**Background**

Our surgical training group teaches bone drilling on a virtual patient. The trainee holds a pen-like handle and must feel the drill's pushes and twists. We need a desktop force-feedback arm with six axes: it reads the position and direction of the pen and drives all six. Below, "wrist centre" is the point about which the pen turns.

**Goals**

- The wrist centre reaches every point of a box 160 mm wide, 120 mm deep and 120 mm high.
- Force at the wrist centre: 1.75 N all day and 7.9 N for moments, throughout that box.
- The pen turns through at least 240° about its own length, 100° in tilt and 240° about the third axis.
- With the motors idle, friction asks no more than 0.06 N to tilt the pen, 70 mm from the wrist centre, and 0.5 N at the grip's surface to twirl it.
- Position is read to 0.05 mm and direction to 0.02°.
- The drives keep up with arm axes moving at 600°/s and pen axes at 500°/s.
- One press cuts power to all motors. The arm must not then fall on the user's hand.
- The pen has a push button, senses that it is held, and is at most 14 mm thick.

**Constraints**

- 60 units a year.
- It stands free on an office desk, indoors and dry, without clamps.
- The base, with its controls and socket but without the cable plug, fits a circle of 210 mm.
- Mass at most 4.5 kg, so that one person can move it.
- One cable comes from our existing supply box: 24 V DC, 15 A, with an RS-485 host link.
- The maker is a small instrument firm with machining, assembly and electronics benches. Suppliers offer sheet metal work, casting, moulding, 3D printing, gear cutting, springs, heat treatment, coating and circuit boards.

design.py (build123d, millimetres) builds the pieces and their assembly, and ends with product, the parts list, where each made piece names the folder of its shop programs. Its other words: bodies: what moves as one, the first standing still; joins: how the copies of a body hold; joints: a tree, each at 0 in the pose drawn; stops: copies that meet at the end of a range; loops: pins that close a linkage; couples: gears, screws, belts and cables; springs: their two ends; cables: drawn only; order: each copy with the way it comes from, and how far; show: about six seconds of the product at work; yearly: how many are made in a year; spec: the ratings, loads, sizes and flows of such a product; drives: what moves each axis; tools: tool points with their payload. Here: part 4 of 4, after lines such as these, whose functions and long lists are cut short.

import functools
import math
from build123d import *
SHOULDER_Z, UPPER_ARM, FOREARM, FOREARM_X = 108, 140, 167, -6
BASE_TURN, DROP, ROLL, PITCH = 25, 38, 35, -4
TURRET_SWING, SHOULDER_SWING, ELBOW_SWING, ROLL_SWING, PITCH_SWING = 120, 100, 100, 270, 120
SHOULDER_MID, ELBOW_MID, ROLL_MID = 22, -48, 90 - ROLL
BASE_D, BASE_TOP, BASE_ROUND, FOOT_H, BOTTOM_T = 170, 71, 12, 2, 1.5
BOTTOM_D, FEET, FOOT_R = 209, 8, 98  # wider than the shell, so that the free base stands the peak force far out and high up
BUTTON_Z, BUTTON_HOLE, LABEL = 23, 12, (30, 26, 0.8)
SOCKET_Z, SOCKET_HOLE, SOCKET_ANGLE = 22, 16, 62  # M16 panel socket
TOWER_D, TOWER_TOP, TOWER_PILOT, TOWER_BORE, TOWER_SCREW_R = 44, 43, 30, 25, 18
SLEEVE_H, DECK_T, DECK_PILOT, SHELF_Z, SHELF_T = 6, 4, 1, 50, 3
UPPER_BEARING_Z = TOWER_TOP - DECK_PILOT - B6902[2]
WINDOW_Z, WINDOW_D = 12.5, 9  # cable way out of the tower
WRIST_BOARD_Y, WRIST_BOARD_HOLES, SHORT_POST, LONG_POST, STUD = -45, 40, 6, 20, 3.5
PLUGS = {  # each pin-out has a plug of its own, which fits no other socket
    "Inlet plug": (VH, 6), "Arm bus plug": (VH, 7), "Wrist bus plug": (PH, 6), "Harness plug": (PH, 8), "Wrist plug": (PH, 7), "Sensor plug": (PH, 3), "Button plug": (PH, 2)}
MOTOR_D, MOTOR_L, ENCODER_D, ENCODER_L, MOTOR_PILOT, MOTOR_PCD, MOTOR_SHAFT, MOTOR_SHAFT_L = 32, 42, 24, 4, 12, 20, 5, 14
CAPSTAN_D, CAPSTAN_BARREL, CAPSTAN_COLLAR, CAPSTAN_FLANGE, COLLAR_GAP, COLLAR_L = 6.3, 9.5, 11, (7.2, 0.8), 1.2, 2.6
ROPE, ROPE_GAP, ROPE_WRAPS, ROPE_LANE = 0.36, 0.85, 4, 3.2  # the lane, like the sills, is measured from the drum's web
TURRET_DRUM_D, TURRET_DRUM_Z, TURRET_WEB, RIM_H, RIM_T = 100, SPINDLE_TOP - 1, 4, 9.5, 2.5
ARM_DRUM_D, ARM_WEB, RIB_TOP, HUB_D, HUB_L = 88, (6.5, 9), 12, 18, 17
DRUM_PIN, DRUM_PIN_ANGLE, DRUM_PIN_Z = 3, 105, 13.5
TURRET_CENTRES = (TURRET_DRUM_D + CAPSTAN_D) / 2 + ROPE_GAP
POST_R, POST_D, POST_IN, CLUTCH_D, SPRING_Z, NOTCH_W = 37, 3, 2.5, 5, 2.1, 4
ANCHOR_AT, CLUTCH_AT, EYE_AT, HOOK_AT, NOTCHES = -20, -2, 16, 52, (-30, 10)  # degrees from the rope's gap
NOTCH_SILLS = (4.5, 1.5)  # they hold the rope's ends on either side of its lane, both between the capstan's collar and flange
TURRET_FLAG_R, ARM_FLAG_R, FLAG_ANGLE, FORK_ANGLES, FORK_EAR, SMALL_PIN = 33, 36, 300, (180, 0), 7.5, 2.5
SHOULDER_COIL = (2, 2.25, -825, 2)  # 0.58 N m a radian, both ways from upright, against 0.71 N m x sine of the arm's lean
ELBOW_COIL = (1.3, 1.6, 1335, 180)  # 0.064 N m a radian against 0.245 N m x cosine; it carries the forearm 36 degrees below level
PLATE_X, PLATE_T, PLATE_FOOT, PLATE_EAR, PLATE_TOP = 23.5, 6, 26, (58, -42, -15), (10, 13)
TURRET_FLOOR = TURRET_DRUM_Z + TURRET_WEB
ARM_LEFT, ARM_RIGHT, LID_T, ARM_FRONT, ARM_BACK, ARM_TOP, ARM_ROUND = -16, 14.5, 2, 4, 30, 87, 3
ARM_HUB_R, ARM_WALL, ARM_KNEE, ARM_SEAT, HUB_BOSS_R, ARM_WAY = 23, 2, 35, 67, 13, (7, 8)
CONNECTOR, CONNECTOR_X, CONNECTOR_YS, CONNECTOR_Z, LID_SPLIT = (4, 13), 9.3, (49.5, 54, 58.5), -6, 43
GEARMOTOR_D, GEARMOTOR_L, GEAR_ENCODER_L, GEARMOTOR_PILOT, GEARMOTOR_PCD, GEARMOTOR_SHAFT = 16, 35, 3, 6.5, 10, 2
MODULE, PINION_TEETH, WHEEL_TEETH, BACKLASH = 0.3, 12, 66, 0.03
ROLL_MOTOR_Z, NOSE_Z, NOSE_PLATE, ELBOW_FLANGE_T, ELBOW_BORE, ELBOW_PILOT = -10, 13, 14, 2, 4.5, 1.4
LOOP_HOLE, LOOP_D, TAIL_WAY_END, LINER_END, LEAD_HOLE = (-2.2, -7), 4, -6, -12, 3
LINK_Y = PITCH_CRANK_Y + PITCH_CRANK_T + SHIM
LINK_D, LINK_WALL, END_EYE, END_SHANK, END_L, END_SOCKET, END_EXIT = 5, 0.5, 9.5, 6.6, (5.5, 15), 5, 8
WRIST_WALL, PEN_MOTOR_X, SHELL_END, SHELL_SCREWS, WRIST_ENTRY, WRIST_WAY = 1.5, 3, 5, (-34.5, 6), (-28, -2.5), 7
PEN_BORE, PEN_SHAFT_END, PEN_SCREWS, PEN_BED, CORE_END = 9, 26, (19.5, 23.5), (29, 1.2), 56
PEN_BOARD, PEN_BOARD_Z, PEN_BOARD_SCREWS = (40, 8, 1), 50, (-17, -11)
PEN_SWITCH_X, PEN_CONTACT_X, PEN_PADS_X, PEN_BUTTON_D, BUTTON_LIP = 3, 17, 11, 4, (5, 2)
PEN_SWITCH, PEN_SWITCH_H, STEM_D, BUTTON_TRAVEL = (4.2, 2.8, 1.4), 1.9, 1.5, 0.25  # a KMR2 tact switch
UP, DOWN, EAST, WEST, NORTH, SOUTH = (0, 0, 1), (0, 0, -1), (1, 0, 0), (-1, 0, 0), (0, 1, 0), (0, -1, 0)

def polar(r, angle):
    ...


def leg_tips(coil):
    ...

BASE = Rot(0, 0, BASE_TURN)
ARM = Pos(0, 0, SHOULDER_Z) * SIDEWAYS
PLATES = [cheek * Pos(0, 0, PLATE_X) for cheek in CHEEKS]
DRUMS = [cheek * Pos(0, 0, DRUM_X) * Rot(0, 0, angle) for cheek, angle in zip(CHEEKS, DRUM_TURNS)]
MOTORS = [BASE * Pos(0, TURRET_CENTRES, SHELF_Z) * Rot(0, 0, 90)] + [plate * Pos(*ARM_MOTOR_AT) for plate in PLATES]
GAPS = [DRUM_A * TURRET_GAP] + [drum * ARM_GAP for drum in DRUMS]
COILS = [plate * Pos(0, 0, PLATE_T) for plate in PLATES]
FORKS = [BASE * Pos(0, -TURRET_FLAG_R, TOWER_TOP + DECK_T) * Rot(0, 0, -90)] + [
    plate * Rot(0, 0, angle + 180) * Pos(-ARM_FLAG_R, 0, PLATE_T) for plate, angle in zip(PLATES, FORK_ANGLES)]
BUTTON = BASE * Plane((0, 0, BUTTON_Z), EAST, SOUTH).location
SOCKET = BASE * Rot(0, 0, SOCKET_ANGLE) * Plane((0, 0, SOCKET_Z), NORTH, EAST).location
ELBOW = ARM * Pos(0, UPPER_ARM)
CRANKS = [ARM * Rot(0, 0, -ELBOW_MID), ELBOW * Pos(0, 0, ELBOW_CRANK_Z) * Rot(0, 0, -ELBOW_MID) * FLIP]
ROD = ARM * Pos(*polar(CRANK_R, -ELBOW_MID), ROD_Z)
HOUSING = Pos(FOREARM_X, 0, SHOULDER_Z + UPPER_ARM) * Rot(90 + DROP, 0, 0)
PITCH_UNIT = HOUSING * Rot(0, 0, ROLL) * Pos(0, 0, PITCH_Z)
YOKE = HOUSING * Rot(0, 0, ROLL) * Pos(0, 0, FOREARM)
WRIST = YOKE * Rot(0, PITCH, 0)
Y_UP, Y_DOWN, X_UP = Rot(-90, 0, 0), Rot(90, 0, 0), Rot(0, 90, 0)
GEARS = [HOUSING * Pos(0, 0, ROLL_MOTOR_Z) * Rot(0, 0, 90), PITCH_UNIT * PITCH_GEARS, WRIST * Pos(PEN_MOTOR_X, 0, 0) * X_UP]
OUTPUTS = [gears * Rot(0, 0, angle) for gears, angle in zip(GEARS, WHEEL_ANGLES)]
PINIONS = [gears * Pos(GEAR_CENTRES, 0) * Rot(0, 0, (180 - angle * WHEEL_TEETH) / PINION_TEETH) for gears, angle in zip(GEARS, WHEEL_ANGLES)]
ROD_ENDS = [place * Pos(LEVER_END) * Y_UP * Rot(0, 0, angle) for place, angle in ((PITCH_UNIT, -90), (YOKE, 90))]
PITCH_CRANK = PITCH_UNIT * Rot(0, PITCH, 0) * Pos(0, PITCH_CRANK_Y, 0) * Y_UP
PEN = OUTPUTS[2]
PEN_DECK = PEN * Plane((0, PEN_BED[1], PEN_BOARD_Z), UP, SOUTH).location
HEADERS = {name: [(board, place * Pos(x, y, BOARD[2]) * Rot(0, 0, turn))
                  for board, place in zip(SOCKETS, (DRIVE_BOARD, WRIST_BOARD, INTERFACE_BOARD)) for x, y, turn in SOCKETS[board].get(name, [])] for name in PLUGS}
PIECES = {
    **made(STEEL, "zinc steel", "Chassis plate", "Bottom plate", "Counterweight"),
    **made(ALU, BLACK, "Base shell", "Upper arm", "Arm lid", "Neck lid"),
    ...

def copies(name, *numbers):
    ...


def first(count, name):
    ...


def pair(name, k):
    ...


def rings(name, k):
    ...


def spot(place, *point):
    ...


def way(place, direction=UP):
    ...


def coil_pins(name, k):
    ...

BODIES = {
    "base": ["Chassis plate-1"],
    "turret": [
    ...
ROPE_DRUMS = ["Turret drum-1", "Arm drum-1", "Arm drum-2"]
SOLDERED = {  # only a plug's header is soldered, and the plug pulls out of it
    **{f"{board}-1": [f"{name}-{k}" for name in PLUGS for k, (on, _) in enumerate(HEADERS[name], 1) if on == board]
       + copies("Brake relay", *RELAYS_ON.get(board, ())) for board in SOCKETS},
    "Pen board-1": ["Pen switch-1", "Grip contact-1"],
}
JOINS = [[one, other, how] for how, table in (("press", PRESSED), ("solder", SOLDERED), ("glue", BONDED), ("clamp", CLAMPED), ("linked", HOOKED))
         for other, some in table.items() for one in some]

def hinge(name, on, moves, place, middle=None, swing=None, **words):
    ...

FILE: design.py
JOINTS = [
    hinge("turret", "base", "turret", Pos(0, 0, UPPER_BEARING_Z), BASE_TURN, TURRET_SWING),
    # No latch: the shoulder always moves, but with the forearm hanging the wrist meets the base before the stop
    hinge("shoulder", "turret", "upper arm", ARM, SHOULDER_MID, SHOULDER_SWING, after={"elbow": ELBOW_MID}),
    hinge("elbow", "upper arm", "forearm housing", ELBOW, ELBOW_MID, ELBOW_SWING),
    hinge("roll", "forearm housing", "forearm", HOUSING, ROLL_MID, ROLL_SWING),
    hinge("pitch", "forearm", "wrist", YOKE * Y_UP, -PITCH, PITCH_SWING),
    hinge("pen", "wrist", "pen", PEN, 0, ROLL_SWING),
    {"name": "button", "type": "slide", "on": "pen", "moves": "button", "at": spot(PEN_DECK, PEN_SWITCH_X, 0, 2), "axis": way(PEN_DECK), "range": [-BUTTON_TRAVEL, 0],
     "holds_by": ["Pen switch-1", "Pen switch stem-1"]},  # it isn't held down: the dome inside the switch springs it back
    hinge("transfer", "turret", "transfer drum", ARM),
    hinge("transfer rod", "transfer drum", "transfer rod", ROD),
    hinge("pitch crank", "forearm", "pitch crank", GEARS[1]),
    hinge("pitch rod", "pitch crank", "pitch rod", ROD_ENDS[0]),
    *[hinge(f"{axis} rotor", on, f"{axis} rotor", place) for axis, on, place in zip(("turret", "shoulder", "elbow"), ("base", "turret", "turret"), MOTORS)],
    *[hinge(f"{axis} rotor", on, f"{axis} rotor", place) for axis, on, place in zip(("roll", "pitch", "pen"), ("forearm housing", "forearm", "wrist"), PINIONS)],
]
STOP_PAIRS = [
    ["Turret drum-1", "Turret stop pin-1"], ["Arm drum-1", "Shoulder stop pin-1"], ["Elbow stop pin-1", "Elbow housing-1"],
    ["Wheel pin-1", "Roll plate-1"], ["Wheel pin-2", "Pitch housing-1"], ["Wheel pin-3", "Gear plate-1"]]

# What the motors give at the joints: N m and degrees a second
ROPE_RATIOS = [(d + ROPE) / (CAPSTAN_D + ROPE) for d in (TURRET_DRUM_D, ARM_DRUM_D, ARM_DRUM_D)]
GEAR_RATIO, ROPE_EFFICIENCY, GEAR_EFFICIENCY = WHEEL_TEETH / PINION_TEETH, 0.98, 0.95
DRIVES = [
    *[{"joint": axis, "by": [f"Motor-{k}", f"Motor rotor-{k}"], "rated": round(0.042 * ratio * ROPE_EFFICIENCY, 2),
       "peak": round(0.170 * ratio * ROPE_EFFICIENCY, 2), "speed": 600, **({"with": "shoulder"} if axis == "elbow" else {})}
      for k, (axis, ratio) in enumerate(zip(("turret", "shoulder", "elbow"), ROPE_RATIOS), 1)],
    *[{"joint": axis, "by": [f"Gearmotor-{k}", f"Gearmotor shaft-{k}"], "rated": round(0.009 * GEAR_RATIO * GEAR_EFFICIENCY, 3),
       "peak": round(0.022 * GEAR_RATIO * GEAR_EFFICIENCY, 3), "speed": 500}
      for k, axis in enumerate(("roll", "pitch", "pen"), 1)],
]


# Order of assembly. The forearm is cabled on the bench and plugs in under the neck lid; the turret's cables plug into the boards before the shell goes on.
# The steps leave out the cables: each is threaded as its link is built, before its contacts go into the plug


def put(what, direction=None, travel=30, **words):
    return {"put": [what] if isinstance(what, str) else what, **({"from": direction, "travel": travel} if direction else {}), **words}


def group(name, steps, *arrival, **words):
    return [{"group": name, "steps": steps}, put("@" + name, *arrival, **words)]


def fit_motor(k, screws):
    out = way(MOTORS[k - 1])
    return [*group(f"motor {k}", [put([f"Motor-{k}", f"Motor rotor-{k}", f"Motor encoder-{k}"]), put(f"Capstan-{k}", out),
                                  put(f"Capstan set screw-{k}", way(MOTORS[k - 1], SOUTH))], -out),
            put(screws, out), put(f"Home sensor-{k}", out), put(f"Sensor screw-{k}", out)]


def fit_posts(k, flag_side):
    return [put([*pair("Rope post", k), f"Clutch post-{k}"], way(GAPS[k - 1])), put(f"Flag pin-{k}", flag_side)]


def string(k, rope):
    return [put(rope, in_place="wound"), put(f"Tension spring-{k}", in_place="opened")]


def fit_board(name, direction=UP, *moving):
    return group(name.lower(), [put(name), put([*SOLDERED[name], *moving], direction)], direction, 60)


def fit_side(k):
    out = way(PLATES[k - 1])
    pins = coil_pins("Anchor pin", k) + ["Shoulder stop pin-1"] * (k == 1)
    return group(f"side {k}", [put(f"Side plate-{k}"), put(rings("Shoulder", k), -out), put(pins, out), *fit_motor(k + 1, pair("Arm motor screw", k))], out, 80)


def fit_drum(k):
    drum = DRUMS[k - 1]
    out = way(drum)
    return [*group(f"drum {k}", [put(f"Arm drum-{k}"), *fit_posts(k + 1, -out), put(coil_pins("Spring pin", k), -out),
                                 put(f"Counterweight-{k}", out), put(pair("Weight screw", k), -out)], out),
            put(f"Drum pin-{k}", way(drum, polar(1, DRUM_PIN_ANGLE)), 60), *string(k + 1, f"Arm rope-{k}")]


def fit_crank(k):
    """Pin and rod bearings are pressed on the bench, with the anvil right behind them; the rod's eye later slips over the bearings."""
    boss = way(CRANKS[k - 1])
    return [*group(f"crank {k}", [put(f"Crank-{k}"), put(f"Crank pin-{k}", boss), put(rings("Rod", 2 * k - 1), boss), put(rings("Rod", 2 * k), boss)], -boss),
            put(f"Crank clamp screw-{k}", way(CRANKS[k - 1], SOUTH))]


def fit_gears(k, shaft):
    out = way(GEARS[k - 1])
    return [*group(f"gearmotor {k}", [put([f"Gearmotor-{k}", f"Gearmotor shaft-{k}", f"Gearmotor encoder-{k}"]), put(f"Pinion-{k}", out)], -out),
            put(pair("Gearmotor screw", k), out), put(rings("Wrist", 2 * k - 1), out),
            *group(f"wheel {k}", [put(f"Wheel-{k}"), put(f"Wheel pin-{k}", -out), put(shaft, out), put(f"Wheel set screw-{k}", way(OUTPUTS[k - 1], SOUTH))], out),
            put(f"Wave spring-{k}", out, 50)]


ALONG, PITCH_AXIS, PEN_AXIS, PEN_UP = way(HOUSING), way(YOKE, NORTH), way(PEN), way(PEN_DECK)
UPPER_ARM_STEPS = [
    put("Upper arm-1"), put("Grommet-1", DOWN), *group("shoulder stub", [put("Shoulder stub-1"), put(rings("Stub", 1), EAST)], WEST),
    put(first(4, "Stub screw"), WEST), put(rings("Hub", 1), EAST),
    put("Connector clip-1", EAST), put(first(3, "Wrist connector"), EAST),
    *group("transfer shaft", [put("Transfer shaft-1"), put("Crank key-1", way(CRANKS[0], EAST)), *fit_crank(1),
                              put("Crank shim-1", WEST), put("Transfer spacer-1", EAST, 50)], EAST, 40),
    put(first(2, "Neck dowel"), EAST),
    *group("elbow housing", [put("Elbow housing-1"), put(rings("Elbow", 1), EAST), put(["Elbow spacer-1", "Elbow shim-1"], EAST), put(rings("Elbow", 2), EAST)], EAST),
    put(first(2, "Neck screw"), EAST),
    put("Transfer rod-1", EAST),
    put("Arm lid-1", EAST, 50), put(first(2, "Lid screw"), EAST),
]
TURRET_STEPS = [
    *UPPER_ARM_STEPS, *fit_side(1), *fit_side(2),
    *group("turret floor", [put("Turret drum-1"), *fit_posts(1, DOWN), put(first(2, "Plate dowel"), UP), put("Spindle-1", DOWN),
                            put("Spindle liner-1", UP, 50), put(first(4, "Spindle screw"), UP)], DOWN),
    put(first(4, "Plate screw"), DOWN, 60), put("Balance spring-1", WEST), *fit_drum(1),
    put("Elbow spring-1", EAST), *fit_drum(2),  # this drum is turned on its shaft to wind the spring before it is pinned
]
WRIST_STEPS = [
    put("Wrist box-1"), put("Wrist bush-1", PITCH_AXIS), put("Wrist lever-1", PITCH_AXIS), put(first(2, "Lever screw"), PITCH_AXIS),
    *group("pen drive", [put("Gear plate-1"), *fit_gears(3, "Pen shaft-1"), put("Pen liner-1", PEN_AXIS, 40)], PEN_AXIS, 60), put(first(2, "Gear plate screw"), PEN_AXIS),
    *group("wrist cap", [put("Wrist cap-1"), put(rings("Wrist", 6), -PEN_AXIS)], PEN_AXIS), put(first(2, "Wrist cap screw"), PEN_AXIS),
    *group("pen", [put("Pen core-1"), put("Lead sleeve-1", -PEN_AXIS), *fit_board("Pen board-1", PEN_UP, "Pen switch stem-1"), put(first(2, "Pen board screw"), PEN_UP),
                   *group("pen barrel", [put("Pen barrel-1"), put("Grip electrode-1", -PEN_AXIS, 70)], PEN_AXIS, 70), put("Pen button-1", PEN_UP)], PEN_AXIS),
    put(first(2, "Pen set screw"), PEN_UP),
    put("Wrist shell-1", way(WRIST)), put(first(2, "Wrist shell screw"), way(WRIST)),
]
PITCH_STEPS = [
    put("Pitch housing-1"), *fit_gears(2, "Pitch shaft-1"), put(first(2, "Cover dowel"), PITCH_AXIS),
    *group("left pitch cover", [put("Left pitch cover-1"), put(rings("Wrist", 4), -PITCH_AXIS)], PITCH_AXIS), put("Right pitch cover-1", PITCH_AXIS),
    put(first(4, "Pitch cover screw"), -PITCH_AXIS, 60), put("Pitch crank-1", PITCH_AXIS), put("Pitch crank pin-1", way(PITCH_CRANK, NORTH)),
    put("Loop bush-1", way(PITCH_UNIT, WEST)), put("Motor can-1", -PITCH_AXIS, 50), put("Forearm tube-1", ALONG),
    *group("yoke", [put("Yoke-1"), put(rings("Pivot", 1), PITCH_AXIS), put("Pivot shim-1", PITCH_AXIS), put(rings("Pivot", 2), PITCH_AXIS)], ALONG),
    put(first(2, "Tube pin"), way(YOKE, WEST)),
]
FOREARM_STEPS = [
    put("Roll plate-1"), *fit_gears(1, "Roll shaft-1"), put("Roll liner-1", ALONG, 60), put("Roll spacer-1", ALONG, 50),
    *group("nose plate", [put("Nose plate-1"), put(rings("Wrist", 2), -ALONG)], ALONG, 40),
    *group("right half", [put("Right half-1"), put("Elbow stop pin-1", EAST), put("Elbow shaft-1", EAST), put("Elbow liner-1", EAST), put(first(3, "Flange screw"), EAST)], EAST),
    put("Left half-1", WEST), put(first(3, "Housing screw"), EAST),
    *group("pitch unit", PITCH_STEPS, ALONG), put(first(2, "Tail set screw"), -PITCH_AXIS, 50),
    *group("wrist", WRIST_STEPS, -PITCH_AXIS, 40), put("Pivot sleeve-1", PITCH_AXIS), put("Pivot screw-1", PITCH_AXIS), put(copies("Link shim", 1, 3), PITCH_AXIS),
    *group("pitch rod", [put("Pitch rod-1"), put("Rod end-1", -ALONG), put("Rod end-2", ALONG), put(first(2, "Lead bush"), way(YOKE, WEST)),
                         put(rings("Link", 1), PITCH_AXIS), put(rings("Link", 2), PITCH_AXIS)], PITCH_AXIS),
    put(copies("Link shim", 2, 4), PITCH_AXIS), put(first(2, "Link screw"), PITCH_AXIS),
]
ORDER = [
    put("Chassis plate-1"), put("Tower-1", UP), put(first(3, "Tower screw"), DOWN), put("Cable bush-1", way(BASE, SOUTH)),
    put(rings("Turret", 1), UP), put("Tower sleeve-1", UP), put(rings("Turret", 2), UP),
    put(first(8, "Short standoff"), UP, 60), *fit_board("Drive board-1"), *fit_board("Interface board-1"), put(first(8, "Board screw"), UP, 60),
    put(first(4, "Long standoff"), UP, 60), *fit_board("Wrist board-1"), put(copies("Board screw", 9, 10, 11, 12), UP, 60),
    *group("motor deck", [put("Motor deck-1"), put("Turret stop pin-1", DOWN), *fit_motor(1, first(2, "Base motor screw"))], UP, 50), put(first(3, "Deck screw"), UP),
    *group("turret", TURRET_STEPS, UP, 60), put("Spindle nut-1", DOWN), *string(1, "Turret rope-1"),
    put("Bottom plate-1", DOWN), put(first(4, "Chassis screw"), DOWN),
    *group("shell", [put("Base shell-1"), put("Button plate-1", way(BUTTON)), put("Enable button-1", way(BUTTON)), put("Button nut-1", -way(BUTTON)),
                     put("Supply socket-1", way(SOCKET)), put("Socket nut-1", -way(SOCKET))], UP, 280),
    put(first(6, "Shell screw"), DOWN), put(first(FEET, "Foot"), DOWN),
    put("Left cover-1", path=[(0, 0, 48), (-90, 0, 0)]), put("Right cover-1", path=[(0, 0, 48), (90, 0, 0)]), put(first(4, "Cover screw"), NORTH),
    *group("forearm", FOREARM_STEPS, WEST, 22),
    put("Crank shim-2", EAST), put("Crank key-2", way(CRANKS[1], EAST)), *fit_crank(2),
    put("Neck lid-1", NORTH, 60), put(copies("Lid screw", 3, 4, 5, 6), EAST),
    put("Elbow cap-1", EAST), put(first(2, "Elbow cap screw"), EAST), put("Supply plug-1", way(SOCKET)),
]


# Cable runs


def leg(body, place, *points):
    return [(body, spot(place, *point)) for point in points]


def cable(d, finish, *legs, radius=0):
    """A run through the corners of its legs, each rounded to the bending radius."""
    corners = [corner for part in legs for corner in part]
    runs = [b[1] - a[1] for a, b in zip(corners, corners[1:])]
    wanted = [0, *[max((radius or 3.1 * d) * math.tan(math.radians(a.get_angle(b)) / 2), d) for a, b in zip(runs, runs[1:])], 0]
    share = [min(1, 0.97 * run.length / (a + b)) for run, a, b in zip(runs, wanted, wanted[1:])]
    through = [[*corners[0], runs[0].normalized()]]
    for k, (body, corner) in enumerate(corners[1:-1], 1):
        before, after, back = runs[k - 1].normalized(), runs[k].normalized(), wanted[k] * min(share[k - 1], share[k])
        through += [[body, corner - before * back, before], [body, corner + after * back, after]]
    return {"d": d, "finish": finish, "through": through + [[*corners[-1], runs[-1].normalized()]]}


def strand(corners, offset):
    """One cable of a bundle: it starts at this offset from the bundle's middle, and keeps its place through each bend."""
    ways, moved = [(b[1] - a[1]).normalized() for a, b in zip(corners, corners[1:])], []
    for (body, corner), before, after in zip(corners, ways[:1] + ways, ways + ways[-1:]):
        offset = offset - before * offset.dot(before + after) / before.dot(before + after)
        moved.append((body, corner + offset))
    return moved


def from_plug(name, k, z, *on):
    """Straight up from the kth plug of this name to the height z, and on at that height over the given spots of the base."""
    top = spot(HEADERS[name][k][1], 0, 0, PLUGS[name][0][2])
    return [("base", top), ("base", Vector(top.X, top.Y, z))] + leg("base", BASE, *[(*at, z) for at in on])


def up_spindle(start, x, up, top):
    """From a spot in front of the tower, through its window and up the spindle; x and up place it in the window."""
    z = WINDOW_Z + up
    return leg("base", BASE, (*start, z), (x, WRIST_BOARD_Y, z), (x, -up, z)) + leg("turret", BASE, (x, -up, TURRET_FLOOR + top))


def arm_motor_cable(k):
    drop, tail = (-49 - 3 * k, -46), -MOTOR_L - ENCODER_L / 2
    return cable(2.4, "grey plastic", from_plug("Harness plug", k - 1, 29 + 3 * k, drop), up_spindle(drop, -1.4, 3.75 - 2.5 * k, 9),
                 leg("turret", MOTORS[k], (-ENCODER_D, 0, tail), (-ENCODER_D / 2, 0, tail)))


def arm_sensor_cable(k):
    side, drop, z = 2 * k - 3, (58 - 2 * k, -44), PLATE_T + 1
    return cable(1, "blue plastic", from_plug("Sensor plug", 2 - k, 33 - 2 * k, drop), up_spindle(drop, 0.3, 2.9 * side, 4),
                 leg("turret", PLATES[k - 1], (-3, -45, -5), (-3, -28, -5), (-3, -28, z), (26 * side, -28, z), (ARM_FLAG_R * side, -12, z), (ARM_FLAG_R * side, -2.5, z)))


def to_connector(k):
    """From the wrist board, with a slack bight under the shoulder, round the transfer shaft and up into a connector in the upper arm."""
    plug = (k + 2) % 3
    drop, top, z, floor, y = (43, -57), 44 + 4.5 * plug, ARM_WAY[1], ARM_LEFT + ARM_WALL + 1.5, CONNECTOR_YS[k]
    bundle = (leg("base", BASE, (*drop, top)) + up_spindle(drop, 1.75, 0, 5) + leg("turret", ARM, (19, -45, 2))
              + leg("upper arm", ARM, (19, -31, 15), (0, -31, z), (0, -14, z), (-10, -7, z), (-10, 7, z), (22, 30, z), (22, y, z), (22, y, floor)))
    return cable(1.9, "black plastic", from_plug("Wrist plug", plug, top), strand(bundle, Vector(polar(1.15, 345 - 120 * k))),
                 leg("upper arm", ARM, (CONNECTOR_X, y, floor), (CONNECTOR_X, y, CONNECTOR_Z)))


def to_forearm(k):
    """From a connector, up the arm and through the elbow shaft. Silicone stakes it at the front of the shaft's mouth and in the way below, clear of the roll wheel."""
    off, in_bore, rising, y = 1.25 * (k - 1), polar(1.25, 165 - 90 * k), polar(13.5, 246 + 9 * k), CONNECTOR_YS[2 - k]
    high, mouth = 12.5 + off, Vector(*polar(0.9, 165 - 90 * k), 2.7 + off) + Vector(polar(0.6, 180 + DROP))
    return (leg("upper arm", ARM, (CONNECTOR_X, y, CONNECTOR_Z + CONNECTOR[1]), (CONNECTOR_X, y, high))
            + leg("upper arm", ELBOW, (CONNECTOR_X, -20.5, high), (*rising, high), (*rising, 27.1), (*in_bore, 27.1))
            + leg("forearm housing", ELBOW, mouth) + leg("forearm housing", HOUSING, (4.5 + off, -13, 0.6), (4.5 + off, -13, -11)))


def rope_tails(body, gap, d):
    """A rope's ends leave the rim by its notches: one to a loop on the anchor post, the other round the clutch post to the spring."""
    def over_rim(notch, sill, side):
        ramp = [(*polar(d / 2 + 0.3, notch + side * (63 - 6 * k)), ROPE_LANE + (sill + ROPE - ROPE_LANE) * k / 10) for k in range(11)]
        return leg(body, gap, *ramp, (*polar(d / 2 - RIM_T - 0.5, notch - side), sill + ROPE))

    def round_post(at, post_d, angles):
        return leg(body, gap * Rot(0, 0, at) * Pos(POST_R, 0), *[(*polar(0.54 * (post_d + ROPE), a), 1 + k / 10) for k, a in enumerate(angles)])

    anchored, sprung = map(over_rim, NOTCHES, NOTCH_SILLS, (-1, 1))
    return [cable(ROPE, "steel", anchored, round_post(ANCHOR_AT, POST_D, range(30, 400, 45))),
            cable(ROPE, "steel", sprung, round_post(CLUTCH_AT, CLUTCH_D, range(-30, -550, -45)), leg(body, gap, (*polar(POST_R, EYE_AT - 3), SPRING_Z)))]


LINK_AXIS, END_BEND = END_SHANK / 2, END_EXIT - 0.5
SLACK_LOOP = [(-18.5, -3, -2), (-21.5, -3, 2.5), (-25, -2, 7), (-29, 0.5, 10), (-32.5, 4, 11.5), (-35, 8.5, 11.5), (-35.5, 13, 10.5), (-34.5, 17.5, 9), (-31.5, 21.5, 7.5)]
GEAR_TAIL = -GEARMOTOR_L - GEAR_ENCODER_L / 2

# Supply: 24 V, 15 A from the external box, through three poles each way of the M16 socket to the interface board's 15 A fuse.
#   24 V logic rail, 0.2 A, fused at 0.5 A: feeds a 3.3 V, 0.5 A converter on each of the three boards.
#   24 V motor rail, 12.6 A with all six drives at peak: switched on the interface board by the green button, which so cuts them all.
#     10.8 A go by the arm bus (two 10 A ways a pole), and 1.8 A by the wrist bus, which has a 2 A fuse of its own.
#     This rail also holds the six brake relays open; when it goes, each shorts its motor's windings.
# Drive board: shoulder, elbow and turret motors (0.9 A continuous, 3.6 A peak, two 2 A ways a lead) and their encoders, by the grey cables.
# Wrist board: roll, pitch and pen motors (0.25 A, 0.6 A peak) and their encoders, by the three black cables, of 7 cores each:
#   AWG 32 as far as the connectors in the upper arm, AWG 36 beyond. The wrist finds its zero on its stops, at a quarter of its peak current.
#   The pen's seventh core carries its switch and grip contact, and goes on with 3.3 V and ground as the thin red lead to the pen board.
# Interface board: the three home sensors by the blue cables, the button, the host link, and the two red bus cables.
CABLES = [
    cable(9, "black rubber", leg("base", SOCKET, (0, 0, BASE_D / 2 + 46), (0, -8, BASE_D / 2 + 82)),
          leg("base", Location(), (-125, 165, 4.5), (-125, 300, 4.5), (20, 300, 4.5), (115, 150, 4.5), (290, 220, 4.5)), radius=60),
    cable(4, "black plastic", leg("base", SOCKET, (0, 0, BASE_D / 2 - 14), (0, 0, 56), (0, 48 - SOCKET_Z, 56)), from_plug("Inlet plug", 0, 48)[::-1]),
    cable(1.5, "red plastic", leg("base", BUTTON, (0, 0, BASE_D / 2 + LABEL[2] - 18), (0, 0, 58), (46, 0, 46)), from_plug("Button plug", 0, 34, (46, -46))[::-1]),
    cable(4, "red plastic", from_plug("Arm bus plug", 0, 45, (-28, -50), (42, -50)), from_plug("Arm bus plug", 1, 45)[::-1]),
    cable(2, "red plastic", from_plug("Wrist bus plug", 0, 44), from_plug("Wrist bus plug", 1, 44)[::-1]),
    cable(2.4, "grey plastic", from_plug("Harness plug", 2, 32, (-36, TURRET_CENTRES)), leg("base", BASE, (-36, TURRET_CENTRES, 10), (-MOTOR_D / 2, TURRET_CENTRES, 10))),
    cable(1, "blue plastic", from_plug("Sensor plug", 2, TOWER_TOP + DECK_T + 1), leg("base", FORKS[0], (0, 20, 1), (0, 2.5, 1))),
    *[run(k) for run in (arm_motor_cable, arm_sensor_cable) for k in (1, 2)],
    *[to_connector(k) for k in range(3)],
    cable(1.2, "black plastic", to_forearm(2), leg("forearm housing", HOUSING, (6.2, 4.6, -19), (6.2, 4.6, -42), (5.2, 6.5, ROLL_MOTOR_Z + GEAR_TAIL))),
    cable(1.2, "black plastic", to_forearm(1), leg("forearm housing", HOUSING, (4.5, -7.5, -21), (0.7, 0, -21)),
          leg("forearm", PITCH_UNIT, (0.6, 0.5, -10.5), (0.3, -1.2, -7), (1.1, -3, -4)),
          leg("forearm", GEARS[1], (3.1, 0, -7), (3.1, 0, GEAR_TAIL + 1), (4.4, 0, GEAR_TAIL - 0.5))),
    cable(1.2, "black plastic", to_forearm(0), leg("forearm housing", HOUSING, (-3, -8, -20.5), (-0.7, 0, -20.5)),
          leg("forearm", PITCH_UNIT, (-0.1, -0.8, -14), (-0.1, -1.1, -6.8), (-15, *LOOP_HOLE), *SLACK_LOOP),
          leg("pitch rod", PITCH_UNIT, (-27.5, LINK_Y + LINK_AXIS, 6.5)), leg("pitch rod", ROD_ENDS[0], (END_BEND, 0, LINK_AXIS)),
          leg("pitch rod", ROD_ENDS[1], (END_BEND, 0, LINK_AXIS), (END_BEND, 12, LINK_AXIS)),  # a bight for the pitch axis
          leg("wrist", WRIST, (WRIST_ENTRY[0], 15, WRIST_ENTRY[1]), (WRIST_ENTRY[0], 1, WRIST_ENTRY[1]),
              (PEN_MOTOR_X + GEAR_TAIL + 1, -1, WRIST_ENTRY[1]), (PEN_MOTOR_X + GEAR_TAIL - 0.5, -2, -4.7))),
    cable(0.8, "red plastic", leg("wrist", WRIST, (PEN_MOTOR_X + GEAR_TAIL, -2.5, -4.7), (-24, -2, 4), (-14, 4, 6), (-6, 0, 0)),
          leg("pen", PEN, (0, 0, PEN_BED[0] + 0.3), (0, -2.4, PEN_BED[0] + 2)),
          leg("pen", PEN_DECK, (-8, 0, 3.7), (-1, 2.8, 3), (PEN_PADS_X - 3, 2.8, 3), (PEN_PADS_X, 0, PEN_BOARD[2]))),
    *[tail for drum in zip(("turret", "upper arm", "transfer drum"), GAPS, (TURRET_DRUM_D, ARM_DRUM_D, ARM_DRUM_D)) for tail in rope_tails(*drum)],
]

product = {
    "name": "Desktop force-feedback arm",
    "yearly": 60,
    "pieces": PIECES,
    "bodies": BODIES,
    "joins": JOINS,
    "joints": JOINTS,
    "stops": [{"joint": joint["name"], "at": end, "between": between} for joint, between in zip(JOINTS, STOP_PAIRS) for end in joint["range"]],
    "loops": [
        {"between": ["transfer rod", "forearm housing"], "at": spot(ROD, 0, UPPER_ARM), "axis": EAST},
        {"between": ["pitch rod", "wrist"], "at": ROD_ENDS[1].position, "axis": PITCH_AXIS},
    ],
    "couples": [
        # A rope is no closed belt: its ends are fast to the drum, and it winds on and off the capstan
        *[{"follows": f"{axis} rotor", "drive": drive, "between": [f"Capstan-{k}", ROPE_DRUMS[k - 1]], "belt": rope, "crossed": True}
          for k, (axis, drive, rope) in enumerate((("turret", "turret", "Turret rope-1"), ("shoulder", "shoulder", "Arm rope-1"), ("elbow", "transfer", "Arm rope-2")), 1)],
        *[{"follows": f"{axis} rotor", "drive": drive, "ratio": -GEAR_RATIO, "between": [f"Pinion-{k}", f"Wheel-{k}"]}
          for k, (axis, drive) in enumerate((("roll", "roll"), ("pitch", "pitch crank"), ("pen", "pen")), 1)],
    ],
    "springs": [{"copy": copy, "from": ["turret", spot(place, *leg_tips(coil)[0])], "to": [body, spot(place, *leg_tips(coil)[1])]}
                for copy, body, coil, place in zip(("Balance spring-1", "Elbow spring-1"), ("upper arm", "transfer drum"), (SHOULDER_COIL, ELBOW_COIL), COILS)],
    "drives": DRIVES,
    "tools": [{"on": "Pen barrel-1", "at": WRIST.position, "payload_kg": 0.18}],  # 1.75 N sustained at the wrist centre
    "cables": CABLES,
    "order": ORDER,
    "show": [
        {"move": {"turret": 25, "shoulder": 18, "elbow": -42, "roll": 55, "pitch": -20}, "seconds": 1.2},
        {"move": {"turret": 55, "shoulder": 38, "elbow": -58, "roll": 95, "pitch": 15, "pen": 90}, "seconds": 1.2},
        {"move": {"shoulder": 52, "elbow": -48, "pitch": 30, "pen": -90}, "seconds": 1},
        {"move": {"turret": -15, "shoulder": 20, "elbow": -62, "roll": -20, "pitch": -35, "pen": 0}, "seconds": 1.5},
        {"move": {"turret": 0, "shoulder": 0, "elbow": 0, "roll": 0, "pitch": 0}, "seconds": 1.2},
    ],
    "spec": {
        "grams": 3830,
        "volts": 24,
        "watts": 310,
        "loads": [{"on": "Wrist box-1", "newtons": 7.9, "way": DOWN, "at": WRIST.position}],
    },
}
